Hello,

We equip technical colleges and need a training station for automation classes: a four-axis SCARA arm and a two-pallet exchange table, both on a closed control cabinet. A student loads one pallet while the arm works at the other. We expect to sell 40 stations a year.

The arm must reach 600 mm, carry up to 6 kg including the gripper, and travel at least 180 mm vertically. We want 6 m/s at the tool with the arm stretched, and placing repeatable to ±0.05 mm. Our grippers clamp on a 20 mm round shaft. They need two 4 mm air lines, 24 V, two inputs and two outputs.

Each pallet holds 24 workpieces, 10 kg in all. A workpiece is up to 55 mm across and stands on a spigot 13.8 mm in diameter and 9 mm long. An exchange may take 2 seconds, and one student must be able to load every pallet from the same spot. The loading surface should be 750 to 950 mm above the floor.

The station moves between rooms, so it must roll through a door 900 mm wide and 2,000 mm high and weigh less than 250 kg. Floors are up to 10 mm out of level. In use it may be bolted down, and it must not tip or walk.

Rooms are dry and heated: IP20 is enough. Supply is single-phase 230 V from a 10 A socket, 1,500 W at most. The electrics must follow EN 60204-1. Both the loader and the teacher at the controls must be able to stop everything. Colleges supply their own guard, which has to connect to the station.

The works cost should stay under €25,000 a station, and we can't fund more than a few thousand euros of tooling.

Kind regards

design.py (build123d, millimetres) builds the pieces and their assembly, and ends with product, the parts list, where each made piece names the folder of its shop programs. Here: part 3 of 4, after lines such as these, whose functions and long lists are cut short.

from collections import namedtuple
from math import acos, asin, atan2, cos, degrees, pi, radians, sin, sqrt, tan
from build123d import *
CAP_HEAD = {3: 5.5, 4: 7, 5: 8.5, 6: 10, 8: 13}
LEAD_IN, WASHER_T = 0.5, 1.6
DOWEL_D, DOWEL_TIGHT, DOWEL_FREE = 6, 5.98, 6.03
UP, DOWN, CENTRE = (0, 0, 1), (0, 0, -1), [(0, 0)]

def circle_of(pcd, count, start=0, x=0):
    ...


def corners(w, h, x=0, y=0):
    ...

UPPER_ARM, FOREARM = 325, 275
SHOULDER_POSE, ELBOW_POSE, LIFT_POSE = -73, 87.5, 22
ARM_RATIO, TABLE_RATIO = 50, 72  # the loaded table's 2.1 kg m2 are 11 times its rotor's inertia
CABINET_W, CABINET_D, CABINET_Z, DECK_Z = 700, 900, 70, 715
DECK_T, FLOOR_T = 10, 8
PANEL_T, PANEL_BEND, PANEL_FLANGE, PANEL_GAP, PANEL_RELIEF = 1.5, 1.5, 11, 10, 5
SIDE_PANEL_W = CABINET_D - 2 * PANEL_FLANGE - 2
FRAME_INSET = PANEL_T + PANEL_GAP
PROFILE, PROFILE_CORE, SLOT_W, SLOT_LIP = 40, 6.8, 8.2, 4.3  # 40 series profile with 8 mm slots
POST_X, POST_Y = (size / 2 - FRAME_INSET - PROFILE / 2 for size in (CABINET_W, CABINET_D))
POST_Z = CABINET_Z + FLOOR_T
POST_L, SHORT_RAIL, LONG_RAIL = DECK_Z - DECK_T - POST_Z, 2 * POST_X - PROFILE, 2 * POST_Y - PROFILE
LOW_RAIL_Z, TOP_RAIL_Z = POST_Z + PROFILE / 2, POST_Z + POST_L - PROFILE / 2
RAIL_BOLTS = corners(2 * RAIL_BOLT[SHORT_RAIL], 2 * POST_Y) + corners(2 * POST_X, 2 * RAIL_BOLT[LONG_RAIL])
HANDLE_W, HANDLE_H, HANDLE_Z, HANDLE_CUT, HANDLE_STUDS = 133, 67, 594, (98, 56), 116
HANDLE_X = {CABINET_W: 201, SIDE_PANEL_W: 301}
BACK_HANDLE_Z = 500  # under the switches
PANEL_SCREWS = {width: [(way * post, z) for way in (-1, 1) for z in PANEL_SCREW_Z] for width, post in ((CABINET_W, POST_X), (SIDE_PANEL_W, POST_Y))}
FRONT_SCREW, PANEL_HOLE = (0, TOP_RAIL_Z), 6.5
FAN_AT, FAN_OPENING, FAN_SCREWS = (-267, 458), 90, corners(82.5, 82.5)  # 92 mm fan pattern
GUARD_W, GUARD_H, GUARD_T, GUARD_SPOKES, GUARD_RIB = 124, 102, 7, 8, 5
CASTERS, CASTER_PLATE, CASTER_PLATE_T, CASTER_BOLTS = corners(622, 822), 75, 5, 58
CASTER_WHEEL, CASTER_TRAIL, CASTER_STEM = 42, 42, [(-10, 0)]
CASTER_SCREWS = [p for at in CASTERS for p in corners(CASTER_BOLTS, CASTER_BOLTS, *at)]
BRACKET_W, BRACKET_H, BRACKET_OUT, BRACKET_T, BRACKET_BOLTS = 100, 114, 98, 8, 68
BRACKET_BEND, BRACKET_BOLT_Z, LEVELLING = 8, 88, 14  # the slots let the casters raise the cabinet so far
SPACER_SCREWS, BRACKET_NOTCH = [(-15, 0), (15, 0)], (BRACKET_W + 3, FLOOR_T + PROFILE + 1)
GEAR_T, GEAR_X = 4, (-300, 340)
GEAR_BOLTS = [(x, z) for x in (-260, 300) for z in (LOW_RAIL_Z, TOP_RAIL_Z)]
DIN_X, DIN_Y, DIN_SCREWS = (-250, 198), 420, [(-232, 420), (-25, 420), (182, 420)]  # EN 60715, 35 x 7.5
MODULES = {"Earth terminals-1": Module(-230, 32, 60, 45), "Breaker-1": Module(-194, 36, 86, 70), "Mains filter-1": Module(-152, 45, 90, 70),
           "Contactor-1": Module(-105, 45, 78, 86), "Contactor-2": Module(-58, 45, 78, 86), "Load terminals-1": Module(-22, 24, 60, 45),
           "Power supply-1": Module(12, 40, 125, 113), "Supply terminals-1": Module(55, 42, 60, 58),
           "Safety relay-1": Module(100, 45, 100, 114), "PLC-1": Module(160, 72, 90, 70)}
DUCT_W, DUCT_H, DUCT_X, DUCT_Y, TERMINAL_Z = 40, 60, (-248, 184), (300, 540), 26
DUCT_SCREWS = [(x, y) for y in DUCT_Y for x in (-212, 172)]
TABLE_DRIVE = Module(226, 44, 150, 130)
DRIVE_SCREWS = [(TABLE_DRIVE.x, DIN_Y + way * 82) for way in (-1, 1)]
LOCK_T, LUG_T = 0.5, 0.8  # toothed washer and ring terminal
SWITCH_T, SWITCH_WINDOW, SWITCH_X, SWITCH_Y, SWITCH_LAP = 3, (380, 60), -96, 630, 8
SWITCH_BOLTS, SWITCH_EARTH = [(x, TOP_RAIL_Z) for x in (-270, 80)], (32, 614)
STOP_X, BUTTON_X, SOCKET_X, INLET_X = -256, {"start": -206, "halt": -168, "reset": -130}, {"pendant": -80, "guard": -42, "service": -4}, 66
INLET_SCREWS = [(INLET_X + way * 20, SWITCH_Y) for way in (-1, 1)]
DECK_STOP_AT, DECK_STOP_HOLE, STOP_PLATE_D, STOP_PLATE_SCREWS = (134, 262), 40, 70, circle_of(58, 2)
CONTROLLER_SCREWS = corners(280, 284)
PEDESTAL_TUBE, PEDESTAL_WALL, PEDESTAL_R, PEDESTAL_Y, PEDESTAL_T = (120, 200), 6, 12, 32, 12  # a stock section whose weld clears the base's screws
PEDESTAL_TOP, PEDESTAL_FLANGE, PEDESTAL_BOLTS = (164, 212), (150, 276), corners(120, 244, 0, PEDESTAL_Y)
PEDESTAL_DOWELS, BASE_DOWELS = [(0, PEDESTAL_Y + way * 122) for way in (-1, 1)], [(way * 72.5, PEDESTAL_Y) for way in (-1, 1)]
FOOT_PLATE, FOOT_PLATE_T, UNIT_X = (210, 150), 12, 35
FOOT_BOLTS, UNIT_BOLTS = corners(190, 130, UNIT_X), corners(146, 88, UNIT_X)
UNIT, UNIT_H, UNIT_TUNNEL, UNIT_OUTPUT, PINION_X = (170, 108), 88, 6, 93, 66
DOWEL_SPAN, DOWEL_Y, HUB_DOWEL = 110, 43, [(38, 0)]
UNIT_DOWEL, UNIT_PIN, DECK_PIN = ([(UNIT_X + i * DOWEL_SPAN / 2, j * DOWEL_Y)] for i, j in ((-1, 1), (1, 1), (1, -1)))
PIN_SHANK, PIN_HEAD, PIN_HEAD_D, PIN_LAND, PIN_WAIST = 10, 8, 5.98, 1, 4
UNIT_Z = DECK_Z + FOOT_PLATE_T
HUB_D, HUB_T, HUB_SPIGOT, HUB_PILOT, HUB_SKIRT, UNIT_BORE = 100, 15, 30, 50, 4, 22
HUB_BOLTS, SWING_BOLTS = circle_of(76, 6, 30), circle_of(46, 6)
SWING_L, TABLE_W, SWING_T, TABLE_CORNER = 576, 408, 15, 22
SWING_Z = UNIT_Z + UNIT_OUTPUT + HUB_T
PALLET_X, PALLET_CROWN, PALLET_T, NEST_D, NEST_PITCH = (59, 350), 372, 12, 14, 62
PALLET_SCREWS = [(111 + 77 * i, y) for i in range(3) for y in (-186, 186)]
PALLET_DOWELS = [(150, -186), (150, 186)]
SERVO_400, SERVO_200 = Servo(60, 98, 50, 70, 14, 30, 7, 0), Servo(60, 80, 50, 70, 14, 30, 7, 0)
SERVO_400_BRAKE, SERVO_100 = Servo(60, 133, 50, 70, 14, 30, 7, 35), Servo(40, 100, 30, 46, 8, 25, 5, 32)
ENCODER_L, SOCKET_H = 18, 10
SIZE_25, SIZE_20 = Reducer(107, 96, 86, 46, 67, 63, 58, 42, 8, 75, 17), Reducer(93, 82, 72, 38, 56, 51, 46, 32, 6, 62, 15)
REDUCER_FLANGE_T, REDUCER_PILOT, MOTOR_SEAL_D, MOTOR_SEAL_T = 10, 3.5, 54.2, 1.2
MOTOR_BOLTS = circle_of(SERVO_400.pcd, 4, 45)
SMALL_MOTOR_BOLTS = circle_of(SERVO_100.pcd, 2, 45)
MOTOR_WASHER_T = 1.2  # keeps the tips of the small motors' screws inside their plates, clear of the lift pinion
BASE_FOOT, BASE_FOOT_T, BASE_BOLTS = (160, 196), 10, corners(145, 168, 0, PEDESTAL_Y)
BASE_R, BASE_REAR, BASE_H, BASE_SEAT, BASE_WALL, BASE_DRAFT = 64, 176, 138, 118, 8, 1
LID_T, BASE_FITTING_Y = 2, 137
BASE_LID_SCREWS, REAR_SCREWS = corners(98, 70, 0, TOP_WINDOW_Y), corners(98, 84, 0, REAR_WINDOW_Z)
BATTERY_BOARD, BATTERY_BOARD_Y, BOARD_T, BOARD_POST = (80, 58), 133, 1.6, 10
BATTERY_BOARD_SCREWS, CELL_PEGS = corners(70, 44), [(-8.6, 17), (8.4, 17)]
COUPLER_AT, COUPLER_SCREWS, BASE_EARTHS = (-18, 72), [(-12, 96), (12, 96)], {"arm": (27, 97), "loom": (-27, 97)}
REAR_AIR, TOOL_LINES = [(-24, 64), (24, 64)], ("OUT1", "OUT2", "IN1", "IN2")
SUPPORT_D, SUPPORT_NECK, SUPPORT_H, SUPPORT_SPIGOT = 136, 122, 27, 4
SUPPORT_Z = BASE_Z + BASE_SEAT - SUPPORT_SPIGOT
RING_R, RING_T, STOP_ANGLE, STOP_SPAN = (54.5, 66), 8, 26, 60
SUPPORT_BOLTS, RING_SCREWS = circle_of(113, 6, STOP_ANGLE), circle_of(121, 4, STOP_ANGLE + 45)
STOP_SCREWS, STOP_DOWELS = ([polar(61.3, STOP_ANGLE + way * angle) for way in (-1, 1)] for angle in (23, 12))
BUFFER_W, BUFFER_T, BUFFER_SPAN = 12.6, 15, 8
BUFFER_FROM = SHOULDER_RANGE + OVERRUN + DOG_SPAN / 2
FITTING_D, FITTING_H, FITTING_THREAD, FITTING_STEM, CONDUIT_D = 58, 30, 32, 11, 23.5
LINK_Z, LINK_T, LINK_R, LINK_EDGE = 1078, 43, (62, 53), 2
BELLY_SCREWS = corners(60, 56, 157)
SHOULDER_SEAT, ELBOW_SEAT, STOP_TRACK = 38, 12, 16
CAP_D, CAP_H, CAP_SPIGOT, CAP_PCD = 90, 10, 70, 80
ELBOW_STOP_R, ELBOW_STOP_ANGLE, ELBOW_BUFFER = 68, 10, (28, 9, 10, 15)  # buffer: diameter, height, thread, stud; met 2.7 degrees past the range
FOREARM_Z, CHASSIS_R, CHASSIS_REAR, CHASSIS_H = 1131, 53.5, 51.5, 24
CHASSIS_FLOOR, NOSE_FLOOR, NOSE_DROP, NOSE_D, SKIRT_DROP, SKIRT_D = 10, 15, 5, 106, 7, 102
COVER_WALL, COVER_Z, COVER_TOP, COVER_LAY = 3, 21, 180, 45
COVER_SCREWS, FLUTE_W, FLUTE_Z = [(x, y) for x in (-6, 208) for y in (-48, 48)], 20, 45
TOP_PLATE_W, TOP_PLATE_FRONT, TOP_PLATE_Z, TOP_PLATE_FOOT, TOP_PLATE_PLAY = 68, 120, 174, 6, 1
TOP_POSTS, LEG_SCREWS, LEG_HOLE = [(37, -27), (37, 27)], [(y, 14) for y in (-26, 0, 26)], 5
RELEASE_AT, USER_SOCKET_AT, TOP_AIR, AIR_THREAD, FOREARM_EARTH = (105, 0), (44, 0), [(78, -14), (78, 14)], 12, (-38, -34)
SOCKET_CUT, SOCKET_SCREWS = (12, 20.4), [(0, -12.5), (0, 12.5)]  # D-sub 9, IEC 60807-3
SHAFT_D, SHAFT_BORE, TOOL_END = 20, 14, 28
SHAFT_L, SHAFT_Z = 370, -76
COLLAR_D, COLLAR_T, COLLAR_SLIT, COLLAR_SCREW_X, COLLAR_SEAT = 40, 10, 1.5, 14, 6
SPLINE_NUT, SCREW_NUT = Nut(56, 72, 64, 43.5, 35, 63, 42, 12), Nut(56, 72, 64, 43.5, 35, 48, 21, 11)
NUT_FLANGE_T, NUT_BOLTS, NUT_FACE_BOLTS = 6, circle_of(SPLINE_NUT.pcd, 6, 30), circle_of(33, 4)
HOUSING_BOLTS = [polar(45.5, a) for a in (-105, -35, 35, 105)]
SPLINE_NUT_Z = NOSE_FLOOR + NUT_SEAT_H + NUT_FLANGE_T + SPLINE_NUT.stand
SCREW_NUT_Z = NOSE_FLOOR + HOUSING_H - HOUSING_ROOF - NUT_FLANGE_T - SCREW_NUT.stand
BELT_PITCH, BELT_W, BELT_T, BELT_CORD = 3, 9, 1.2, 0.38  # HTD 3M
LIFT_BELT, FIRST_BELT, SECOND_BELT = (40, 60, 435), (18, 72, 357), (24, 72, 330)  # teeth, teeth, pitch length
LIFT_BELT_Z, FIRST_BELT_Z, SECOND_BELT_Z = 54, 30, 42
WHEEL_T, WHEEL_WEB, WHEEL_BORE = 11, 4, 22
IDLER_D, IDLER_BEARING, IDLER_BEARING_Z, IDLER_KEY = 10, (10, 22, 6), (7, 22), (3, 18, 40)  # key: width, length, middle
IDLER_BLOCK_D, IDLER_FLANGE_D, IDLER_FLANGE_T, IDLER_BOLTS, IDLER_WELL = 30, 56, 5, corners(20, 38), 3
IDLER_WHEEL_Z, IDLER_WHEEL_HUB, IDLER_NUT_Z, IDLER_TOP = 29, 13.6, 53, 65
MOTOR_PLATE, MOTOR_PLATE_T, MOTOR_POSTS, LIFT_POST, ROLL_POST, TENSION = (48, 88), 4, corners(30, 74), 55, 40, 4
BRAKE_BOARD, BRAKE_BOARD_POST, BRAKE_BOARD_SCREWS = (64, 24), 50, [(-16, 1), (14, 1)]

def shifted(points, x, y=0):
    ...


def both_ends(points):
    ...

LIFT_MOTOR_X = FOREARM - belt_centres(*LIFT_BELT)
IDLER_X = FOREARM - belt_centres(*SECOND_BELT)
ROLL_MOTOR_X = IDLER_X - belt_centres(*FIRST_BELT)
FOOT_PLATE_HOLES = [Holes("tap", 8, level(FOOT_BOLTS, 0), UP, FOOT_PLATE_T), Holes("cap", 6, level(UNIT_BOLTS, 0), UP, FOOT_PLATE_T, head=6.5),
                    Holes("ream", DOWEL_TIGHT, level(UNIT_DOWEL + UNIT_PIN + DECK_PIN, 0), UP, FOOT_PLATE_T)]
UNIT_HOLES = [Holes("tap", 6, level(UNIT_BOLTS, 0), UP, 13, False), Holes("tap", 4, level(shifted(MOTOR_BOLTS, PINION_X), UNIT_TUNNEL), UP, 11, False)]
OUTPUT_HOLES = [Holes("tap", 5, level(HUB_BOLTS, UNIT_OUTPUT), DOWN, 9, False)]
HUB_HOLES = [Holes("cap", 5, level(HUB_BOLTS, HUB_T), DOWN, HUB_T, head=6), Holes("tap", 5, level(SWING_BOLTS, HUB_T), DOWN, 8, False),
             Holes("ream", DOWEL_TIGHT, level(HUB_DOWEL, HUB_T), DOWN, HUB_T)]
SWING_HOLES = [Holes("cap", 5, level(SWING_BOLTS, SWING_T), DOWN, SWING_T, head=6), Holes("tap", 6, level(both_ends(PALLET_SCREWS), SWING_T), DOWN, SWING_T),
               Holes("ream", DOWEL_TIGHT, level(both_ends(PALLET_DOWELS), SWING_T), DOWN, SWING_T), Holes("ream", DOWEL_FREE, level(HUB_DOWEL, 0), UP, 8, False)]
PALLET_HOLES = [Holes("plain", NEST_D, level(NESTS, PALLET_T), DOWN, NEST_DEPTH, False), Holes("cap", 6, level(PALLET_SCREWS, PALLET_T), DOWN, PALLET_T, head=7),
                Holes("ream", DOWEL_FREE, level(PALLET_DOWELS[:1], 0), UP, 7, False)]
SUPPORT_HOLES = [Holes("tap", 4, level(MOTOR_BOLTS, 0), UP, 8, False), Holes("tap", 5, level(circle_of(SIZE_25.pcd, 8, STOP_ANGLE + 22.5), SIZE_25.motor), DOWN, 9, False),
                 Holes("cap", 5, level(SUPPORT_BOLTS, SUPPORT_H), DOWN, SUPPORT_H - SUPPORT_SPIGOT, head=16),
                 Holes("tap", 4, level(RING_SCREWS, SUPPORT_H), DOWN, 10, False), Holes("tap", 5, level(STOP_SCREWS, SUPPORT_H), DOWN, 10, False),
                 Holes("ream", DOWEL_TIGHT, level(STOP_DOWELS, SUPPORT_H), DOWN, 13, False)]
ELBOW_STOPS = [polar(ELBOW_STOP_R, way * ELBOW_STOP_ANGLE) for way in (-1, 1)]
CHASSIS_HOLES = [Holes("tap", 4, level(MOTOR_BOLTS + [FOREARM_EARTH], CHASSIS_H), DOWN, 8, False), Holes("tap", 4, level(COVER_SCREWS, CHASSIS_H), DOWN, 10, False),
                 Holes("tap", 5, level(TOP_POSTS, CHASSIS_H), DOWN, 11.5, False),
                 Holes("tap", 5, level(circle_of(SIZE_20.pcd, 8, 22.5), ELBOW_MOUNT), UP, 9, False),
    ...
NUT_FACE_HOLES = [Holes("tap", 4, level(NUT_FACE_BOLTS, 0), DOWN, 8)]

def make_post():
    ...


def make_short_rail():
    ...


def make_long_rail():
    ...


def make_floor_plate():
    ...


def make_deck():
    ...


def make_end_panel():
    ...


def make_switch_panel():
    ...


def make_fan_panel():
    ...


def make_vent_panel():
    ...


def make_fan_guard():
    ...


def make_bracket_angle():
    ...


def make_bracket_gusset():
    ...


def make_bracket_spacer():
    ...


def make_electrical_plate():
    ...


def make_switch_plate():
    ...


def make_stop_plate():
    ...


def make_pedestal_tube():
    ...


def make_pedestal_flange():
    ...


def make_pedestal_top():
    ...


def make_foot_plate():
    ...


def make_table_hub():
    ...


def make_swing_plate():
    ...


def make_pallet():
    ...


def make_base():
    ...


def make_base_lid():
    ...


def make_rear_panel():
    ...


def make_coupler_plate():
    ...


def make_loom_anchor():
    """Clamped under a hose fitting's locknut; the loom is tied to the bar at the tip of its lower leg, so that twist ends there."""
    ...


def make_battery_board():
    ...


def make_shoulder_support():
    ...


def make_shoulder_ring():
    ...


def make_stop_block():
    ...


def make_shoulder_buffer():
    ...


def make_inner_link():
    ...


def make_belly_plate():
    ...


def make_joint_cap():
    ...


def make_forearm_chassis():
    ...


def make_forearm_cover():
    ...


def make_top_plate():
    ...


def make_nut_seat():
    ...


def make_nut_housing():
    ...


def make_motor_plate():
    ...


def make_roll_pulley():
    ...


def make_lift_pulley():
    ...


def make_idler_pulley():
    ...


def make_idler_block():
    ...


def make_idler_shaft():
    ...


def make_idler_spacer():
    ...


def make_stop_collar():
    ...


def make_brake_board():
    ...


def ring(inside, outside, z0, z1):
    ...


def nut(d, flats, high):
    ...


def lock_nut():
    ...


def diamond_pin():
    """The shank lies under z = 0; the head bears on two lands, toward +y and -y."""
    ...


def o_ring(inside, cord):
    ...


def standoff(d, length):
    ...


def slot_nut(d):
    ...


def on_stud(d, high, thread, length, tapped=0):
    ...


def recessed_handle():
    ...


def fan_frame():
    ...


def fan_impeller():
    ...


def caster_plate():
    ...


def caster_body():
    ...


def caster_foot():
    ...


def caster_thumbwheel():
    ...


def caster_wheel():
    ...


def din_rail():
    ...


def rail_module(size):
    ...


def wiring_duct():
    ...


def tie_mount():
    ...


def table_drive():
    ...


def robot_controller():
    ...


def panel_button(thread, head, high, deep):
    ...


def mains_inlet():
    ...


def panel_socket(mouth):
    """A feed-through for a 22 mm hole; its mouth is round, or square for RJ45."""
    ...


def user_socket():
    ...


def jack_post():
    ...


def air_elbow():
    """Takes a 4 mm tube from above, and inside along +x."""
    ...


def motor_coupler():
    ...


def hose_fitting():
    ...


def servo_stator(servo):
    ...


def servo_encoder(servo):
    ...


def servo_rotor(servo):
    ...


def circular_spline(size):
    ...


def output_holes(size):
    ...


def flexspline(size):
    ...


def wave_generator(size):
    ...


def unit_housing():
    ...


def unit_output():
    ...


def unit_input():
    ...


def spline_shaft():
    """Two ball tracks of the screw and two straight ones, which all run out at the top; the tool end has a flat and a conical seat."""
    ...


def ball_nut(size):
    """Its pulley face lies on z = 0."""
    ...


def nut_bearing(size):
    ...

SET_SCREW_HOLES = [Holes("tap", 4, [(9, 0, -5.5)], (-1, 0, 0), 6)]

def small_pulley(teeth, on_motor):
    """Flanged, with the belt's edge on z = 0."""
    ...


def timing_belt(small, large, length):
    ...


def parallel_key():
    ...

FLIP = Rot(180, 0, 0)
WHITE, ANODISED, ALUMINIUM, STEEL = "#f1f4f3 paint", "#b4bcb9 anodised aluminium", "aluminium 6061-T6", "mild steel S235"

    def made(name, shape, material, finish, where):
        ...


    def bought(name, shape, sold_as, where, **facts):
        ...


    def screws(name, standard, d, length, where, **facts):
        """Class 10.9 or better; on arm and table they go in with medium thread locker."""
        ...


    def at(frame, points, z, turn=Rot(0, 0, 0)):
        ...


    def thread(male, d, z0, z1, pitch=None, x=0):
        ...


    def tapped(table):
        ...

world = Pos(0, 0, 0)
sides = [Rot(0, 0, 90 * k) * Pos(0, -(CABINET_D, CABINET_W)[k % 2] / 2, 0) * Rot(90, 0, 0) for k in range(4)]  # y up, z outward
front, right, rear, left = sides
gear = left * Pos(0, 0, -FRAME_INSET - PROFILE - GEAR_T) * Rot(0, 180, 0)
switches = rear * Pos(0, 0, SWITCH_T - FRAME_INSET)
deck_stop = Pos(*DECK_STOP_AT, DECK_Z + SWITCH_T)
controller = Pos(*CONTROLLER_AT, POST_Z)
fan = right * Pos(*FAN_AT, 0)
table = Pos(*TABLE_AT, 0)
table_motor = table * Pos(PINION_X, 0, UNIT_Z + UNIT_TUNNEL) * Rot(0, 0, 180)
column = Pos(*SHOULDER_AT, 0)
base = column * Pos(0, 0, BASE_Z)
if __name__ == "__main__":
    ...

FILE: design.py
    back = base * Pos(0, BASE_REAR, 0) * Rot(0, 0, 180) * Rot(90, 0, 0)
    support = column * Pos(0, 0, SUPPORT_Z)
    shoulder_motor = support * Rot(0, 0, 90)
    link = column * Pos(0, 0, LINK_Z) * Rot(0, 0, SHOULDER_POSE - 90)
    forearm = link * Pos(UPPER_ARM, 0, FOREARM_Z - LINK_Z) * Rot(0, 0, ELBOW_POSE)
    nose, idler = forearm * Pos(FOREARM, 0, 0), forearm * Pos(IDLER_X, 0, 0)
    elbow_motor = forearm * Pos(0, 0, CHASSIS_H) * FLIP
    lift_plate = forearm * Pos(LIFT_MOTOR_X, 0, CHASSIS_FLOOR + LIFT_POST + MOTOR_PLATE_T) * Rot(0, 180, 0)
    roll_plate = forearm * Pos(ROLL_MOTOR_X, 0, CHASSIS_FLOOR + ROLL_POST + MOTOR_PLATE_T) * Rot(0, 180, 0)
    lift_motor, roll_motor = lift_plate * Rot(0, 0, 90), roll_plate * Rot(0, 0, -90)
    roof = forearm * Pos(0, 0, TOP_PLATE_Z + LID_T)

    # ------------------------------------------------------------ cabinet
    made("Floor plate", make_floor_plate(), STEEL, "zinc steel", [Pos(0, 0, CABINET_Z)])
    made("Post", make_post(), "aluminium 6063-T6", "aluminium", at(world, corners(2 * POST_X, 2 * POST_Y), POST_Z))
    rails = {(k, z): side * Pos(0, z, -FRAME_INSET - PROFILE / 2) * Rot(0, 90, 0) for z in (LOW_RAIL_Z, TOP_RAIL_Z) for k, side in enumerate(sides)}
    made("Short rail", make_short_rail(), "aluminium 6063-T6", "aluminium", [spot for (k, _), spot in rails.items() if k % 2 == 0])
    made("Long rail", make_long_rail(), "aluminium 6063-T6", "aluminium", [spot for (k, _), spot in rails.items() if k % 2])
    screws("Rail screw", "ISO7380", 8, 20, [spot * Rot(turn, 0, 0) * Pos(0, 0, (SHORT_RAIL, LONG_RAIL)[k % 2] / 2 + SLOT_LIP) for (k, _), spot in rails.items() for turn in (0, 180)])
    screws("Floor screw", "ISO4762", 8, 50, at(world, RAIL_BOLTS, POST_Z + PROFILE + WASHER_T))
    made("Deck", make_deck(), STEEL, WHITE, [Pos(0, 0, DECK_Z - DECK_T)])
    screws("Deck screw", "ISO4762", 8, 50, at(world, RAIL_BOLTS, TOP_RAIL_Z - PROFILE / 2 - WASHER_T, FLIP), finish="zinc steel")
    bought("Rail washer", ring(8.4, 16, 0, WASHER_T), "ISO7089 M8", at(world, RAIL_BOLTS, TOP_RAIL_Z - PROFILE / 2, FLIP) + at(world, RAIL_BOLTS, POST_Z + PROFILE))
    caster, casters = "levelling caster, 75 mm plate, 70 high, 250 kg", at(world, CASTERS, 0, Rot(0, 0, 90))
    bought("Caster plate", caster_plate(), caster, casters, finish="blackened steel", material="steel", grams=200)
    bought("Caster body", caster_body(), caster, casters, finish="#e6e8e0 paint", material="aluminium", grams=300, threads=[thread(False, 12, 31, 48, x=CASTER_STEM[0][0])])
    bought("Caster thumbwheel", caster_thumbwheel(), caster, casters, finish="#c8641e plastic", material="PA6", grams=30)
    bought("Caster foot", caster_foot(), caster, casters, finish="#c9ccc6 plastic", material="PA6", grams=45, threads=[thread(True, 12, 31, 46, x=CASTER_STEM[0][0])])
    bought("Caster wheel", caster_wheel(), caster, casters, finish="#d5d8d0 plastic", material="PA6", grams=40)
    screws("Caster screw", "ISO4762", 6, 12, at(world, CASTER_SCREWS, CABINET_Z - CASTER_PLATE_T, FLIP))
    made("End panel", make_end_panel(), "steel DC01", WHITE, [front])
    made("Switch panel", make_switch_panel(), "steel DC01", WHITE, [rear])
    made("Fan panel", make_fan_panel(), "steel DC01", WHITE, [right])
    made("Vent panel", make_vent_panel(), "steel DC01", WHITE, [left])
    handles = [side * Pos(sign * HANDLE_X[(CABINET_W, SIDE_PANEL_W)[k % 2]], BACK_HANDLE_Z if side is rear else HANDLE_Z, 0) for k, side in enumerate(sides) for sign in (-1, 1)]
    studs = [(sign * HANDLE_STUDS / 2, 0) for sign in (-1, 1)]
    bought("Handle", recessed_handle(), "recessed pull handle 133 x 67 with two M4 studs", handles, finish="#7d857c plastic", material="ABS", grams=65,
           threads=[thread(True, 4, 0, -8, x=x) for x, _ in studs])
    bought("Handle nut", nut(4, 7, 3.2), "ISO4032 M4", [spot for handle in handles for spot in at(handle, studs, -PANEL_T, FLIP)])
    panel_screws = [spot for k, side in enumerate(sides) for spot in at(side, PANEL_SCREWS[(CABINET_W, SIDE_PANEL_W)[k % 2]], 0, Rot(0, 0, 90))] + at(front, [FRONT_SCREW], 0)
    screws("Panel screw", "ISO7380", 5, 8, panel_screws, finish="zinc steel")
    bought("Panel standoff", on_stud(15, PANEL_GAP, 5, 10, 8), "round standoff 15 x 10, M5 male and female", [spot * Pos(0, 0, -FRAME_INSET) for spot in panel_screws],
           finish="zinc steel", material="steel", grams=14, threads=[thread(True, 5, 0, -10), thread(False, 5, PANEL_GAP, PANEL_GAP - 8)])
    bought("Panel nut", slot_nut(5), "T-slot nut M5 with spring ball for an 8 mm slot", [spot * Pos(0, 0, -FRAME_INSET - SLOT_LIP) for spot in panel_screws],
           finish="zinc steel", material="steel", grams=12, threads=[thread(False, 5, 0, -6)])
    made("Fan guard", make_fan_guard(), "PA12", "black plastic", [fan])
    bought("Fan frame", fan_frame(), "fan 92 x 92 x 25, 24 V 3 W", [fan * Pos(0, 0, -PANEL_T)], finish="black plastic", material="PBT-GF30", grams=60)
    bought("Fan impeller", fan_impeller(), "fan 92 x 92 x 25, 24 V 3 W", [fan * Pos(0, 0, -PANEL_T)], finish="#555c55 plastic", material="PBT-GF30", grams=35)
    screws("Fan screw", "ISO10642", 4, 40, at(fan, FAN_SCREWS, GUARD_T))
    bought("Fan nut", nut(4, 7, 3.2), "ISO4032 M4", at(fan, FAN_SCREWS, -PANEL_T - 25, FLIP))
    # One floor bracket a side
    made("Bracket angle", make_bracket_angle(), STEEL, WHITE, [side * Pos(0, 0, -PANEL_T) for side in sides])
    made("Bracket gusset", make_bracket_gusset(), STEEL, WHITE, [side * Pos(BRACKET_T / 2, BRACKET_T, BRACKET_T - PANEL_T) * Rot(0, -90, 0) for side in sides])
    spacers = [side * Pos(0, LOW_RAIL_Z, -FRAME_INSET) for side in sides]
    made("Bracket spacer", make_bracket_spacer(), STEEL, WHITE, spacers)
    screws("Spacer screw", "ISO10642", 8, 20, [spot for spacer in spacers for spot in at(spacer, SPACER_SCREWS, PANEL_GAP)])
    bracket_bolts = [side * Pos(sign * BRACKET_BOLTS / 2, BRACKET_BOLT_Z, BRACKET_T - PANEL_T) for side in sides for sign in (-1, 1)]
    screws("Bracket screw", "ISO7380", 8, 16, bracket_bolts, finish="zinc steel")
    bought("Slot nut", slot_nut(8), "T-slot nut M8 with spring ball for an 8 mm slot",
           [spot for spacer in spacers for spot in at(spacer, SPACER_SCREWS, -SLOT_LIP)] + at(gear, GEAR_BOLTS, -GEAR_T - SLOT_LIP) + at(switches, SWITCH_BOLTS, -SWITCH_T - SLOT_LIP),
           finish="zinc steel", material="steel", grams=11, threads=[thread(False, 8, 0, -6)])

    # ------------------------------------------------------------ controls
    made("Electrical plate", make_electrical_plate(), ALUMINIUM, "aluminium", [gear])
    made("Switch plate", make_switch_plate(), STEEL, WHITE, [switches])
    screws("Plate screw", "ISO7380", 8, 14, at(gear, GEAR_BOLTS, 0) + at(switches, SWITCH_BOLTS, 0))
    bought("Mounting rail", din_rail(), "top-hat rail EN 60715 35 x 7.5 x 448", [gear * Pos(0, DIN_Y, 0)], finish="zinc steel", material="steel", grams=150)
    for name, (sold_as, finish, grams) in {
            "Earth terminals": ("earth terminal block, 8 ways", "#7fae3a plastic", 90), "Breaker": ("circuit breaker 2-pole C10, 230 V", "white plastic", 230),
            "Mains filter": ("mains filter 250 V 10 A with doubled load terminals", "aluminium", 350),
            "Contactor": ("contactor 3-pole 12 A with mirror contact 21-22, suppressed coil 24 V DC 3 W", "grey plastic", 480),
            "Load terminals": ("distribution terminal block 400 V 24 A, 3 bridged ways for L and 3 for N", "grey plastic", 60),
            "Power supply": ("power supply 230 V to 24 V 5 A", "#30466e plastic", 600),
            "Supply terminals": ("distribution terminal block, bridged ways: 12 for +24 V with 2 A fuses, 9 for 0 V, 3 for the brake supply", "grey plastic", 150),
            "Safety relay": ("two-channel safety relay 24 V 5 W with monitored reset, 3 instant and 3 delayed contacts", "#e3c21c plastic", 320),
            "PLC": ("PLC 24 V 5 W with two Ethernet ports", "dark grey plastic", 300)}.items():
        sizes = [size for copy, size in MODULES.items() if copy.startswith(name)]
        bought(name, rail_module(sizes[0]), sold_as, [gear * Pos(size.x, DIN_Y, 0) for size in sizes], finish=finish, material="PC V0", grams=grams)
    bought("Duct", wiring_duct(), "slotted wiring duct 40 x 60 x 432", at(gear, [(0, y) for y in DUCT_Y], 0), finish="grey plastic", material="PVC", grams=170)
    screws("Duct screw", "ISO7380", 4, 6, at(gear, DUCT_SCREWS, 2) + at(gear, DIN_SCREWS, 1))
    bought("Table drive", table_drive(), "servo drive 230 V 400 W, 2.8 A, 8.4 A peak, with quick-stop input, brake output and encoder battery", [gear * Pos(TABLE_DRIVE.x, DIN_Y, 0)], finish="dark grey plastic", material="PC V0", grams=1000)
    screws("Drive screw", "ISO4762", 4, 8, at(gear, DRIVE_SCREWS, 3))
    bought("Robot controller", robot_controller(), "four-axis robot controller 230 V 1 kW with servo drives, dynamic braking, two-channel stop and guard inputs, pendant port and tool I/O", [controller], finish="#d9dcda paint", material="steel", grams=12000)
    screws("Controller screw", "ISO4762", 6, 10, at(controller, CONTROLLER_SCREWS, 4))
    made("Stop plate", make_stop_plate(), STEEL, "#f2c511 paint", at(deck_stop, CENTRE, -SWITCH_T))
    screws("Stop plate screw", "ISO7380", 4, 10, at(deck_stop, STOP_PLATE_SCREWS, 0))
    bought("Stop button", panel_button(22, 40, 32, 40), "emergency stop button 22 mm, two break contacts", [deck_stop] + at(switches, [(STOP_X, SWITCH_Y)], 0),
           finish="#c0281e plastic", material="PA6", grams=60, threads=[thread(True, 22, 0, -40, 1)])
    bought("Push button", panel_button(22, 22, 10, 40), "push button 22 mm, one make contact", at(switches, [(x, SWITCH_Y) for x in BUTTON_X.values()], 0),
           finish="#2e8b46 plastic", material="PA6", grams=30, threads=[thread(True, 22, 0, -40, 1)])
    for name, mouth, sold_as in (("pendant", 17, "M17 17-pole"), ("guard", 12, "M12 8-pole"), ("service", 0, "RJ45")):
        bought(f"{name.capitalize()} socket", panel_socket(mouth), f"{sold_as} feed-through for a 22 mm hole", at(switches, [(SOCKET_X[name], SWITCH_Y)], 0),
               finish="black plastic", material="PA6", grams=25, threads=[thread(True, 22, 0, -22, 1)])
    bought("Button nut", nut(22, 27, 4), "locknut M22 x 1",
           at(deck_stop, CENTRE, -SWITCH_T, FLIP) + at(switches, [(x, SWITCH_Y) for x in (STOP_X, *BUTTON_X.values(), *SOCKET_X.values())], -SWITCH_T, FLIP),
           finish="black plastic", material="PA6", grams=2, threads=[thread(False, 22, 0, 4, 1)])
    bought("Mains inlet", mains_inlet(), "IEC C14 inlet with two-pole isolating switch, 250 V 10 A", at(switches, [(INLET_X, SWITCH_Y)], 0), finish="black plastic", material="PA6 V0", grams=35)
    screws("Inlet screw", "ISO7380", 3, 8, at(switches, INLET_SCREWS, 3))

    # ------------------------------------------------------------ servos
    def servo(name, size, sold_as, grams, where):
        """where: (body of the case, body of the rotor, frame) for each motor."""
        def on(part, *turns):
            spots = {}
            for motor in where:
                spots.setdefault(motor[part], []).extend(motor[2] * turn for turn in turns)
            return spots

        rear = ENCODER_L - size.length
        bought(f"{name} stator", servo_stator(size), sold_as, on(0, world), finish="#2b2d30 paint", material="aluminium", grams=grams[0])
        bought(f"{name} rotor", servo_rotor(size), sold_as, on(1, world), finish="steel", material="steel", grams=grams[1],
               threads=[thread(False, 5, size.shaft_l, size.shaft_l - 10)] if size.side == 60 else [])
        bought(f"{name} bearing", ring(size.shaft + 0.04, size.shaft + 18, 0, 8), sold_as, on(0, Pos(0, 0, -10), Pos(0, 0, rear)), finish="steel", material="steel", grams=grams[2])
        bought(f"{name} encoder", servo_encoder(size), sold_as, on(0, world), finish="black plastic", material="PBT-GF30", grams=grams[3])
        if size.brake:
            bought(f"{name} brake", ring(size.shaft + 0.2, size.shaft + 18, 0, size.brake), sold_as, on(0, Pos(0, 0, rear + 8)), finish="blackened steel", material="steel", grams=grams[4])

    servo("Servo 400", SERVO_400, "AC servo motor 230 V 400 W, 1.27 N m, 2.6 A, 60 mm flange, shaft seal, absolute encoder", (800, 300, 30, 70),
          [("cabinet", "shoulder rotor", shoulder_motor)])
    servo("Table servo", SERVO_400_BRAKE, "AC servo motor 230 V 400 W, 1.27 N m, 2.6 A, 60 mm flange, shaft seal, absolute encoder, brake 1.3 N m 24 V 7 W", (950, 330, 30, 70, 200),
          [("cabinet", "table rotor", table_motor)])
    servo("Elbow servo", SERVO_200, "AC servo motor 230 V 200 W, 0.64 N m, 1.6 A, 60 mm flange, shaft seal, absolute encoder", (560, 210, 30, 70), [("forearm", "elbow rotor", elbow_motor)])
    # Both nuts must be held for the shaft to keep its height: 6 kg ask 0.14 N m of the lift's brake and 0.02 of the roll's
    for name, frame in (("Lift", lift_motor), ("Roll", roll_motor)):
        servo(f"{name} servo", SERVO_100, "AC servo motor 230 V 100 W, 0.32 N m, 1.1 A, 40 mm flange, absolute encoder, brake 0.48 N m 24 V 7 W", (330, 130, 20, 40, 120),
              [("forearm", f"{name.lower()} rotor", frame)])
    screws("Motor screw", "ISO4762", 4, 14, {"cabinet": at(shoulder_motor, MOTOR_BOLTS, -SERVO_400.lug, FLIP) + at(table_motor, MOTOR_BOLTS, -SERVO_400.lug, FLIP),
                                             "forearm": at(elbow_motor, MOTOR_BOLTS, -SERVO_200.lug, FLIP)})

    # ------------------------------------------------------------ exchange table
    rotary = f"rotary table gearbox {TABLE_RATIO}:1 with planetary first stage and crossed roller bearing, 1 arcmin, 50 N m"
    made("Foot plate", make_foot_plate(), ALUMINIUM, ANODISED, [table * Pos(0, 0, DECK_Z)])
    screws("Foot screw", "ISO4762", 8, 20, at(table, FOOT_BOLTS, DECK_Z - DECK_T, FLIP))
    bought("Rotary housing", unit_housing(), rotary, [table * Pos(0, 0, UNIT_Z)], finish="#131d16 paint", material="aluminium", grams=2500, threads=tapped(UNIT_HOLES))
    bought("Rotary bearing", ring(70.04, 96, 0, 16), rotary, [table * Pos(0, 0, UNIT_Z + 61)], finish="steel", material="steel", grams=380)
    bought("Rotary output", unit_output(), rotary, {"table": [table * Pos(0, 0, UNIT_Z)]}, finish="steel", material="steel", grams=1700, threads=tapped(OUTPUT_HOLES))
    bought("Rotary input", unit_input(), rotary, {"table rotor": [table_motor * Pos(0, 0, -UNIT_TUNNEL)]}, finish="steel", material="steel", grams=300)
    screws("Rotary screw", "ISO4762", 6, 16, at(table, UNIT_BOLTS, DECK_Z + FOOT_PLATE_HOLES[1].head, FLIP))
    bought("Rotary dowel", ring(0, DOWEL_D, 0, 28), "ISO2338 6x28", at(table, UNIT_DOWEL, DECK_Z - 8))  # through the foot plate into deck and housing
    # Each is pressed in with its lands square to the line from the round dowel
    diamonds = [table * Pos(x, y, DECK_Z + FOOT_PLATE_T / 2) * Rot(0, 0, degrees(atan2(y - DOWEL_Y, DOWEL_SPAN))) * turn * Pos(0, 0, PIN_SHANK / 2)
                for (x, y), turn in zip(UNIT_PIN + DECK_PIN, (world, FLIP))]
    diamonds += at(column, PEDESTAL_DOWELS[1:], DECK_Z, Rot(0, 0, 90) * FLIP) + at(base, BASE_DOWELS[1:], 0)  # in the pedestal's flange and top

    bought("Diamond pin", diamond_pin(), f"hardened diamond locating pin, shank {DOWEL_D} m6 x {PIN_SHANK}, head {PIN_HEAD_D} x {PIN_HEAD}", diamonds, finish="steel", material="steel", grams=3.1)
    bought("Hub dowel", ring(0, DOWEL_D, 0, 28), "ISO2338 6x28", {"table": at(table, HUB_DOWEL, SWING_Z - HUB_T - 6.5)})  # through the hub into output and swing plate
    made("Table hub", make_table_hub(), ALUMINIUM, ANODISED, {"table": [table * Pos(0, 0, SWING_Z - HUB_T)]})
    screws("Hub screw", "ISO4762", 5, 16, {"table": at(table, HUB_BOLTS, SWING_Z - HUB_HOLES[0].head)})
    made("Swing plate", make_swing_plate(), ALUMINIUM, "#a3aca6 anodised aluminium", {"table": [table * Pos(0, 0, SWING_Z)]})
    screws("Swing screw", "ISO4762", 5, 16, {"table": at(table, SWING_BOLTS, SWING_Z + SWING_T - SWING_HOLES[0].head)})
    bought("Pallet dowel", ring(0, DOWEL_D, 0, 16), "ISO2338 6x16", {"table": at(table, both_ends(PALLET_DOWELS), SWING_Z + 5)})
    made("Pallet", make_pallet(), ALUMINIUM, "#bcc6c6 anodised aluminium", {"table": [table * Pos(0, 0, SWING_Z + SWING_T) * Rot(0, 0, turn) for turn in (0, 180)]})
    screws("Pallet screw", "ISO4762", 6, 16, {"table": at(table, both_ends(PALLET_SCREWS), SWING_Z + SWING_T + PALLET_T - PALLET_HOLES[1].head)})

    # ------------------------------------------------------------ pedestal and arm base
    made("Pedestal flange", make_pedestal_flange(), STEEL, WHITE, [column * Pos(0, 0, DECK_Z)])
    made("Pedestal tube", make_pedestal_tube(), STEEL, WHITE, [column * Pos(0, PEDESTAL_Y, DECK_Z + PEDESTAL_T)])
    made("Pedestal top", make_pedestal_top(), STEEL, WHITE, [base * Pos(0, 0, -PEDESTAL_T)])
    screws("Pedestal screw", "ISO4762", 8, 20, at(column, PEDESTAL_BOLTS, DECK_Z + PEDESTAL_T), finish="zinc steel")
    bought("Pedestal dowel", ring(0, DOWEL_D, 0, 20), "ISO2338 6x20", at(column, PEDESTAL_DOWELS[:1], DECK_Z + PEDESTAL_T, FLIP) + at(base, BASE_DOWELS[:1], -PEDESTAL_T))
    made("Base", make_base(), "aluminium A356", WHITE, [base])
    screws("Base screw", "ISO4762", 8, 20, at(base, BASE_BOLTS, BASE_FOOT_T), finish="zinc steel")
    box_floor = base * Pos(0, 0, BASE_FOOT_T + BASE_WALL)
    battery_board = box_floor * Pos(0, BATTERY_BOARD_Y, BOARD_POST)
    made("Coupler plate", make_coupler_plate(), "galvanised steel DX51D", "zinc steel", [box_floor])
    screws("Coupler screw", "ISO4762", 3, 8, at(box_floor, COUPLER_SCREWS, LID_T))
    bought("Motor coupler", motor_coupler(), "Mini-Fit 2x8 snap-in panel coupler, 600 V 9 A", at(box_floor, [COUPLER_AT], LID_T), finish="white plastic", material="PA6 V0", grams=15)
    bought("Board standoff", standoff(3, BOARD_POST), "hex standoff M3 x 10, male and female", at(battery_board, BATTERY_BOARD_SCREWS, -BOARD_POST),
           finish="brass", material="brass", grams=2, threads=[thread(True, 3, 0, -6), thread(False, 3, BOARD_POST, BOARD_POST - 9)])
    made("Battery board", make_battery_board(), "FR4", "green", [battery_board])
    screws("Board screw", "ISO4762", 3, 8, at(battery_board, BATTERY_BOARD_SCREWS, BOARD_T))
    made("Base lid", make_base_lid(), "steel DC01", WHITE, [base * Pos(0, 0, BASE_H)])
    screws("Lid screw", "ISO7380", 4, 10, at(base, BASE_LID_SCREWS, BASE_H + LID_T + LOCK_T), finish="zinc steel")
    made("Rear panel", make_rear_panel(), "steel DC01", "#2a2f2b paint", [back])
    screws("Rear screw", "ISO7380", 4, 10, at(back, REAR_SCREWS, LID_T + LOCK_T))
    base_fitting = base * Pos(0, BASE_FITTING_Y, BASE_H + LID_T)
    bought("Hose fitting", hose_fitting(), "swivel conduit gland M32 x 1.5", {"cabinet": [base_fitting], "forearm": [roof]},
           finish="black plastic", material="PA6", grams=70, threads=[thread(True, FITTING_THREAD, 0, -9, 1.5)])
    made("Loom anchor", make_loom_anchor(), "galvanised steel DX51D", "zinc steel", {"cabinet": at(base_fitting, CENTRE, -LID_T), "forearm": at(roof, CENTRE, -LID_T)})
    bought("Fitting nut", nut(FITTING_THREAD, 39, 6), "locknut M32 x 1.5", {"cabinet": at(base_fitting, CENTRE, -2 * LID_T, FLIP), "forearm": at(roof, CENTRE, -2 * LID_T, FLIP)},
           finish="black plastic", material="PA6", grams=4, threads=[thread(False, FITTING_THREAD, 0, 6, 1.5)])
    # Air and signals for a gripper
    air_ports = {"cabinet": at(back, REAR_AIR, LID_T, Rot(0, 0, 90)), "forearm": at(roof, TOP_AIR, 0, Rot(0, 0, 180))}
    bought("Air fitting", air_elbow(), "push-in bulkhead elbow for 4 mm tube, M12 x 1, 10 bar", air_ports, finish="zinc steel", material="brass", grams=16, threads=[thread(True, AIR_THREAD, 0, -8, 1)])
    bought("Air nut", nut(AIR_THREAD, 14, 3), "locknut M12 x 1", {body: [spot * Pos(0, 0, -LID_T) * FLIP for spot in spots] for body, spots in air_ports.items()},
           finish="zinc steel", material="brass", grams=1.5, threads=[thread(False, AIR_THREAD, 0, 3, 1)])
    tool_socket = roof * Pos(*USER_SOCKET_AT)
    bought("User socket", user_socket(), "D-sub 9 panel socket with solder cups", {"forearm": [tool_socket]}, finish="zinc steel", material="steel", grams=7)
    bought("Jack post", jack_post(), "D-sub jack post, 4-40 UNC female on an M3 stud", {"forearm": at(tool_socket, SOCKET_SCREWS, 1)},
           finish="zinc steel", material="steel", grams=1, threads=[thread(True, 3, 0, -7)])
    bought("Socket nut", nut(3, 5.5, 2.4), "ISO4032 M3", {"forearm": at(tool_socket, SOCKET_SCREWS, -LID_T, FLIP)})

    # ------------------------------------------------------------ shoulder and elbow
    def reducer(name, size, sold_as, grams, case, output, motor):
        """case, output and motor: (body, frame at the motor's flange)."""
        seat = Pos(0, 0, size.motor)
        fixed = case[1] * seat
        bought(f"{name} circular spline", circular_spline(size), sold_as, {case[0]: [fixed]}, finish="steel", material="steel", grams=grams[0])
        bought(f"{name} cross roller bearing", ring(size.hub + 0.02, size.body - 8, size.length - 16, size.length - 3), sold_as, {case[0]: [fixed]}, finish="steel", material="steel", grams=grams[1])
        bought(f"{name} flexspline", flexspline(size), sold_as, {output[0]: [output[1] * seat]}, finish="blackened steel", material="steel", grams=grams[2], threads=tapped(output_holes(size)))
        bought(f"{name} wave generator", wave_generator(size), sold_as, {motor[0]: [motor[1] * seat]}, finish="steel", material="steel", grams=grams[3])
        bought(f"{name} seal", o_ring(size.seal, 2), f"ORING {size.seal}x2", {case[0]: [fixed * Pos(0, 0, 0.75)]})
        screws(f"{name} case screw", "ISO4762", 5, 18, {case[0]: at(fixed, circle_of(size.pcd, 8, 22.5), REDUCER_FLANGE_T)})

    made("Shoulder support", make_shoulder_support(), "steel C45", WHITE, [support])
    screws("Support screw", "ISO4762", 5, 16, at(support, SUPPORT_BOLTS, SUPPORT_H - SUPPORT_HOLES[2].head))
    reducer("Shoulder", SIZE_25, "strain wave reducer unit size 25, 50:1, with crossed roller bearing and lip seal", (690, 200, 380, 230),
            ("cabinet", support * Rot(0, 0, STOP_ANGLE)), ("inner link", link * Pos(0, 0, SUPPORT_Z - LINK_Z)), ("shoulder rotor", shoulder_motor))
    reducer("Elbow", SIZE_20, "strain wave reducer unit size 20, 50:1, with crossed roller bearing and lip seal", (470, 140, 220, 150),
            ("forearm", elbow_motor), ("inner link", link * Pos(UPPER_ARM, 0, FOREARM_Z + CHASSIS_H - LINK_Z) * FLIP), ("elbow rotor", elbow_motor))
    bought("Motor seal", o_ring(50, 1.5), "ORING 50x1.5", {"cabinet": at(shoulder_motor, CENTRE, MOTOR_SEAL_T / 2), "forearm": at(elbow_motor, CENTRE, MOTOR_SEAL_T / 2)})
    screws("Generator screw", "ISO4762", 5, 10, {"shoulder rotor": at(shoulder_motor, CENTRE, SERVO_400.shaft_l + 3), "elbow rotor": at(elbow_motor, CENTRE, SERVO_200.shaft_l + 3)})
    made("Shoulder ring", make_shoulder_ring(), ALUMINIUM, "#9aa39c anodised aluminium", [support * Pos(0, 0, SUPPORT_H)])
    made("Stop block", make_stop_block(), "steel C45", "blackened steel", [support * Pos(0, 0, SUPPORT_H)])
    screws("Ring screw", "ISO10642", 4, 16, at(support, RING_SCREWS, SUPPORT_H + RING_T))
    screws("Stop block screw", "ISO10642", 5, 16, at(support, STOP_SCREWS, SUPPORT_H + RING_T))
    bought("Stop dowel", ring(0, DOWEL_D, 0, 20), "hardened dowel pin ISO 8734 6 x 20", at(support, STOP_DOWELS, SUPPORT_H + RING_T - 20), finish="steel", material="steel", grams=4.4)
    made("Shoulder buffer", make_shoulder_buffer(), "rubber NBR", "black rubber",
         {"inner link": [link * Pos(0, 0, STOP_TRACK - BUFFER_T / 2) * Rot(0, 0, STOP_ANGLE + 90) * turn * Rot(0, 0, BUFFER_FROM) for turn in (world, FLIP)]})
    bought("Buffer", on_stud(*ELBOW_BUFFER), "stop buffer 28 x 9, 7 mm of urethane round a steel core, M10 class 12.9", {"inner link": at(link, [(UPPER_ARM - ELBOW_STOP_R, 0)], LINK_T)},
           finish="#f1f4f3 plastic", material="steel", grams=25, threads=[thread(True, ELBOW_BUFFER[2], 0, -ELBOW_BUFFER[3])])
    made("Inner link", make_inner_link(), ALUMINIUM, WHITE, {"inner link": [link]})
    screws("Shoulder output screw", "ISO4762", 8, 20, {"inner link": at(link, circle_of(SIZE_25.out_pcd, 8), SHOULDER_SEAT)})
    screws("Elbow output screw", "ISO4762", 6, 20, {"inner link": at(link, circle_of(SIZE_20.out_pcd, 8, x=UPPER_ARM), ELBOW_SEAT, FLIP)})
    made("Belly plate", make_belly_plate(), "steel DC01", WHITE, {"inner link": [link]})
    screws("Belly screw", "ISO7380", 3, 8, {"inner link": at(link, BELLY_SCREWS, 0, FLIP)})
    caps = [link * Pos(0, 0, LINK_T), link * Pos(UPPER_ARM, 0, 0) * FLIP]
    made("Joint cap", make_joint_cap(), ALUMINIUM, WHITE, {"inner link": caps})
    screws("Cap screw", "ISO10642", 3, 16, {"inner link": [spot for cap in caps for spot in at(cap, circle_of(CAP_PCD, 3), CAP_H)]}, finish="zinc steel")

    # ------------------------------------------------------------ forearm
    made("Forearm chassis", make_forearm_chassis(), ALUMINIUM, WHITE, {"forearm": [forearm]})
    screws("Elbow stop screw", "ISO4762", 8, 10, {"forearm": at(forearm, ELBOW_STOPS, 0, FLIP)})
    screw_spline = f"ball screw spline set 20 x 20, {SHAFT_L} long, hollow, with rotary nuts"
    roll_wheel, lift_wheel = nose * Pos(0, 0, SPLINE_NUT_Z), nose * Pos(0, 0, SCREW_NUT_Z) * FLIP
    for name, size, frame, grams in (("Spline nut", SPLINE_NUT, roll_wheel, (350, 430)), ("Screw nut", SCREW_NUT, lift_wheel, (220, 330))):
        bought(f"{name} bearing", nut_bearing(size), screw_spline, {"forearm": [frame]}, finish="steel", material="steel", grams=grams[0])
        bought(name, ball_nut(size), screw_spline, {name.lower(): [frame]}, finish="steel", material="steel", grams=grams[1], threads=tapped(NUT_FACE_HOLES))
    bought("Spline shaft", spline_shaft(), screw_spline, {"shaft": at(nose, CENTRE, SHAFT_Z)}, finish="steel", material="steel", grams=420)
    made("Nut seat", make_nut_seat(), ALUMINIUM, "aluminium", {"forearm": at(nose, CENTRE, NOSE_FLOOR)})
    screws("Spline nut screw", "ISO4762", 4, 30, {"forearm": at(roll_wheel, NUT_BOLTS, -SPLINE_NUT.stand)})
    screws("Screw nut screw", "ISO7380", 4, 12, {"forearm": at(lift_wheel, NUT_BOLTS, -SCREW_NUT.stand)})
    made("Nut housing", make_nut_housing(), ALUMINIUM, "aluminium", {"forearm": at(nose, CENTRE, NOSE_FLOOR)})
    screws("Housing screw", "ISO4762", 4, 25, {"forearm": at(nose, HOUSING_BOLTS, CHASSIS_HOLES[-1].head - NOSE_DROP, FLIP)})
    collars = [nose * Pos(0, 0, SHAFT_Z + z) * Rot(0, 0, 150) for z in (TOOL_END, SHAFT_L - COLLAR_T)]
    made("Stop collar", make_stop_collar(), "stainless steel 303", "steel", {"shaft": collars})
    screws("Collar screw", "ISO4762", 4, 16, {"shaft": [collar * Pos(COLLAR_SCREW_X, COLLAR_SEAT, COLLAR_T / 2) * Rot(-90, 0, 0) for collar in collars]})
    made("Roll pulley", make_roll_pulley(), ALUMINIUM, "aluminium", {"spline nut": [roll_wheel]})
    screws("Roll pulley screw", "ISO10642", 4, 10, {"spline nut": at(roll_wheel, NUT_FACE_BOLTS, WHEEL_WEB)})
    made("Lift pulley", make_lift_pulley(), ALUMINIUM, "aluminium", {"screw nut": [lift_wheel]})
    screws("Lift pulley screw", "ISO10642", 4, 10, {"screw nut": at(lift_wheel, NUT_FACE_BOLTS, WHEEL_WEB)})
    made("Idler block", make_idler_block(), ALUMINIUM, "aluminium", {"forearm": [idler]})
    screws("Idler screw", "ISO4762", 4, 14, {"forearm": at(idler, IDLER_BOLTS, CHASSIS_FLOOR + IDLER_FLANGE_T)})
    idler_bearing, idler_bearings = "shielded ball bearing 6900-2Z C3", [idler * Pos(0, 0, z) for z in IDLER_BEARING_Z]
    bought("Idler outer ring", ring(13.9, IDLER_BEARING[1], 0, IDLER_BEARING[2]), idler_bearing, {"forearm": idler_bearings}, finish="steel", material="steel", grams=7)
    bought("Idler inner ring", ring(IDLER_BEARING[0], 13.8, 0, IDLER_BEARING[2]), idler_bearing, {"idler": idler_bearings}, finish="steel", material="steel", grams=3)
    made("Idler shaft", make_idler_shaft(), "steel C45", "blackened steel", {"idler": [idler]})
    made("Idler spacer", make_idler_spacer(), "stainless steel 303", "steel", {"idler": [idler]})
    bought("Idler key", parallel_key(), "parallel key DIN 6885 A 3 x 3 x 18", {"idler": [idler * Pos(IDLER_D / 2 - 0.6 * IDLER_KEY[0], 0, IDLER_KEY[2]) * Rot(0, 90, 0)]},
           finish="steel", material="steel", grams=1.2)
    made("Idler pulley", make_idler_pulley(), ALUMINIUM, "aluminium", {"idler": at(idler, CENTRE, IDLER_WHEEL_Z)})
    bought("Idler pinion", small_pulley(SECOND_BELT[0], False), "flanged timing pulley 24-3M-09, bore 10 with keyway", {"idler": at(idler, CENTRE, SECOND_BELT_Z)},
           finish="aluminium", material="aluminium", grams=11)
    bought("Idler washer", ring(8.4, 16, 0, WASHER_T), "ISO7089 M8", {"idler": at(idler, CENTRE, IDLER_NUT_Z)})
    bought("Idler nut", lock_nut(), "ISO7040 M8", {"idler": at(idler, CENTRE, IDLER_NUT_Z + WASHER_T)})
    lift_pinion = forearm * Pos(LIFT_MOTOR_X, 0, LIFT_BELT_Z) * Rot(0, 0, 90)
    roll_pinion = forearm * Pos(ROLL_MOTOR_X, 0, FIRST_BELT_Z + BELT_W) * Rot(0, 180, 0) * Rot(0, 0, -90)
    bought("Lift pinion", small_pulley(LIFT_BELT[0], True), "flanged timing pulley 40-3M-09, bore 8", {"lift rotor": [lift_pinion]},
           finish="aluminium", material="aluminium", grams=38, threads=tapped(SET_SCREW_HOLES))
    bought("Roll pinion", small_pulley(FIRST_BELT[0], True), "flanged timing pulley 18-3M-09, bore 8", {"roll rotor": [roll_pinion]},
           finish="aluminium", material="aluminium", grams=9, threads=tapped(SET_SCREW_HOLES))
    set_screw = Pos(8.5, 0, SET_SCREW_HOLES[0].at[0][2]) * Rot(0, 90, 0)
    bought("Set screw", ring(0, 4, -5, 0), "ISO4026 M4x5", {"lift rotor": [lift_pinion * set_screw], "roll rotor": [roll_pinion * set_screw]})
    for name, size, x, z in (("Lift belt", LIFT_BELT, LIFT_MOTOR_X, LIFT_BELT_Z), ("First roll belt", FIRST_BELT, ROLL_MOTOR_X, FIRST_BELT_Z), ("Second roll belt", SECOND_BELT, IDLER_X, SECOND_BELT_Z)):
        bought(name, timing_belt(*size), f"high-torque timing belt HTD {size[2]}-3M-09", {"forearm": [forearm * Pos(x, 0, z)]}, finish="black rubber", material="rubber CR", grams=8)
    made("Motor plate", make_motor_plate(), STEEL, "zinc steel", {"forearm": [lift_plate, roll_plate]})
    small_lugs = [spot for frame in (lift_motor, roll_motor) for spot in at(frame, SMALL_MOTOR_BOLTS, -SERVO_100.lug, FLIP)]
    bought("Motor washer", ring(4.1, CAP_HEAD[4], 0, MOTOR_WASHER_T), "split lock washer DIN 7980 4", {"forearm": small_lugs}, finish="zinc steel", material="steel", grams=0.2)
    screws("Small motor screw", "ISO4762", 4, 10, {"forearm": [spot * Pos(0, 0, MOTOR_WASHER_T) for spot in small_lugs]})
    board_posts, plain_posts = [[p for p in MOTOR_POSTS if sign * p[1] > 0] for sign in (1, -1)]
    for name, length, spots in (("Lift post", LIFT_POST, at(forearm, shifted(MOTOR_POSTS, LIFT_MOTOR_X), CHASSIS_FLOOR)),
                                ("Roll post", ROLL_POST, at(forearm, shifted(MOTOR_POSTS, ROLL_MOTOR_X), CHASSIS_FLOOR)),
                                ("Board post", BRAKE_BOARD_POST, at(roll_plate, board_posts, 0, FLIP))):
        bought(name, standoff(4, length), f"steel hex standoff M4 x {length}, male and female", {"forearm": spots}, finish="zinc steel", material="steel",
               grams=round(0.38 * length), threads=[thread(True, 4, 0, -8), thread(False, 4, length, length - 9)])
    screws("Tension screw", "ISO4762", 4, 10, {"forearm": at(lift_plate, MOTOR_POSTS, 0, FLIP) + at(roll_plate, plain_posts, 0, FLIP)})
    brake_board = forearm * Pos(ROLL_MOTOR_X + board_posts[0][0] - BRAKE_BOARD_SCREWS[0][0], board_posts[0][1] - BRAKE_BOARD_SCREWS[0][1], CHASSIS_FLOOR + ROLL_POST + MOTOR_PLATE_T + BRAKE_BOARD_POST)
    made("Brake board", make_brake_board(), "FR4", "green", {"forearm": [brake_board]})
    screws("Brake board screw", "ISO4762", 4, 8, {"forearm": at(brake_board, BRAKE_BOARD_SCREWS, BOARD_T)})
    made("Forearm cover", make_forearm_cover(), "PA12", WHITE, {"forearm": [forearm * Rot(0, 0, -COVER_LAY)]})
    bought("Cover washer", ring(4.3, 9, 0, 0.8), "ISO7089 M4", {"forearm": at(forearm, COVER_SCREWS, FLUTE_Z)})
    screws("Cover screw", "ISO7380", 4, 30, {"forearm": at(forearm, COVER_SCREWS, FLUTE_Z + 0.8)}, finish="zinc steel")
    top_post = TOP_PLATE_Z - CHASSIS_H
    bought("Top post", standoff(5, top_post), f"aluminium hex standoff M5 x {top_post}, male and female", {"forearm": at(forearm, TOP_POSTS, CHASSIS_H)},
           finish="aluminium", material="aluminium", grams=31, threads=[thread(True, 5, 0, -10), thread(False, 5, top_post, top_post - 9)])
    made("Top plate", make_top_plate(), "steel DC01", WHITE, {"forearm": [forearm]})
    screws("Top screw", "ISO7380", 5, 10, {"forearm": at(roof, TOP_POSTS, 0)}, finish="zinc steel")
    screws("Leg screw", "ISO7380", 4, 10, {"forearm": [forearm * Pos(-CHASSIS_REAR - LID_T - LOCK_T, y, z) * Rot(0, -90, 0) for y, z in LEG_SCREWS]})
    bought("Release button", panel_button(12, 9.6, 3.5, 14), "push button 12 mm, 24 V 2 A, one make contact", {"forearm": at(roof, [RELEASE_AT], 0)},
           finish="white plastic", material="PA6", grams=5, threads=[thread(True, 12, 0, -14, 0.75)])
    bought("Release nut", nut(12, 14, 2), "locknut M12 x 0.75", {"forearm": at(roof, [RELEASE_AT], -LID_T, FLIP)}, finish="brass", material="brass", grams=1, threads=[thread(False, 12, 0, 2, 0.75)])

    # ------------------------------------------------------------ tie mounts: the bundle lies along each one's x
    under_deck = DECK_Z - DECK_T
    grounds = {"Electrical plate-1": {name: gear * Pos(x, y, 0) * Rot(0, 0, angle) for name, (x, y, angle) in {
                   "riser": (-280, 470, 90), "feed": (-280, 370, 90), "load": (222, 280, 0), "motor low": (268, 330, 90), "motor high": (268, 580, 90),
                   "signal low": (305, 330, 90), "signal high": (305, 475, 90)}.items()},
               "Deck-1": {name: Pos(x, y, under_deck) * Rot(0, 0, angle) * FLIP for name, (x, y, angle) in {
                   "table rear": (-60, 100, 90), "table middle": (-60, -45, 90), "table front": (-25, -150, 150), "fan left": (-130, -290, 0), "fan right": (150, -290, 0),
                   "buttons": (40, 320, 0), "stops": (150, 320, 0), "mains": (-130, 320, 0)}.items()},
               "Base-1": {name: base * Pos(BASE_R - BASE_WALL, y, BASE_FOOT_T) * Rot(0, -90 - BASE_DRAFT, 0) * Pos(rise, 0, 0) * Rot(0, 0, angle)
                          for name, (y, rise, angle) in {"base low": (42, 5, 0), "base high": (60, 60, 40)}.items()}}
    mounts = {name: spot for group in grounds.values() for name, spot in group.items()}
    bought("Tie mount", tie_mount(), "self-adhesive cable tie mount 25 x 25", list(mounts.values()), finish="white plastic", material="PA6", grams=2)

    def mounts_on(ground):
        return [f"Tie mount-{list(mounts).index(name) + 1}" for name in grounds[ground]]

    # ------------------------------------------------------------ earth points: each lead leaves along its point's x
    def heading(frame, spot, z, angle, turn=Rot(0, 0, 0)):
        return frame * Pos(*spot, z) * Rot(0, 0, angle) * turn

    SIDE_NAMES = ("front", "right", "rear", "left")
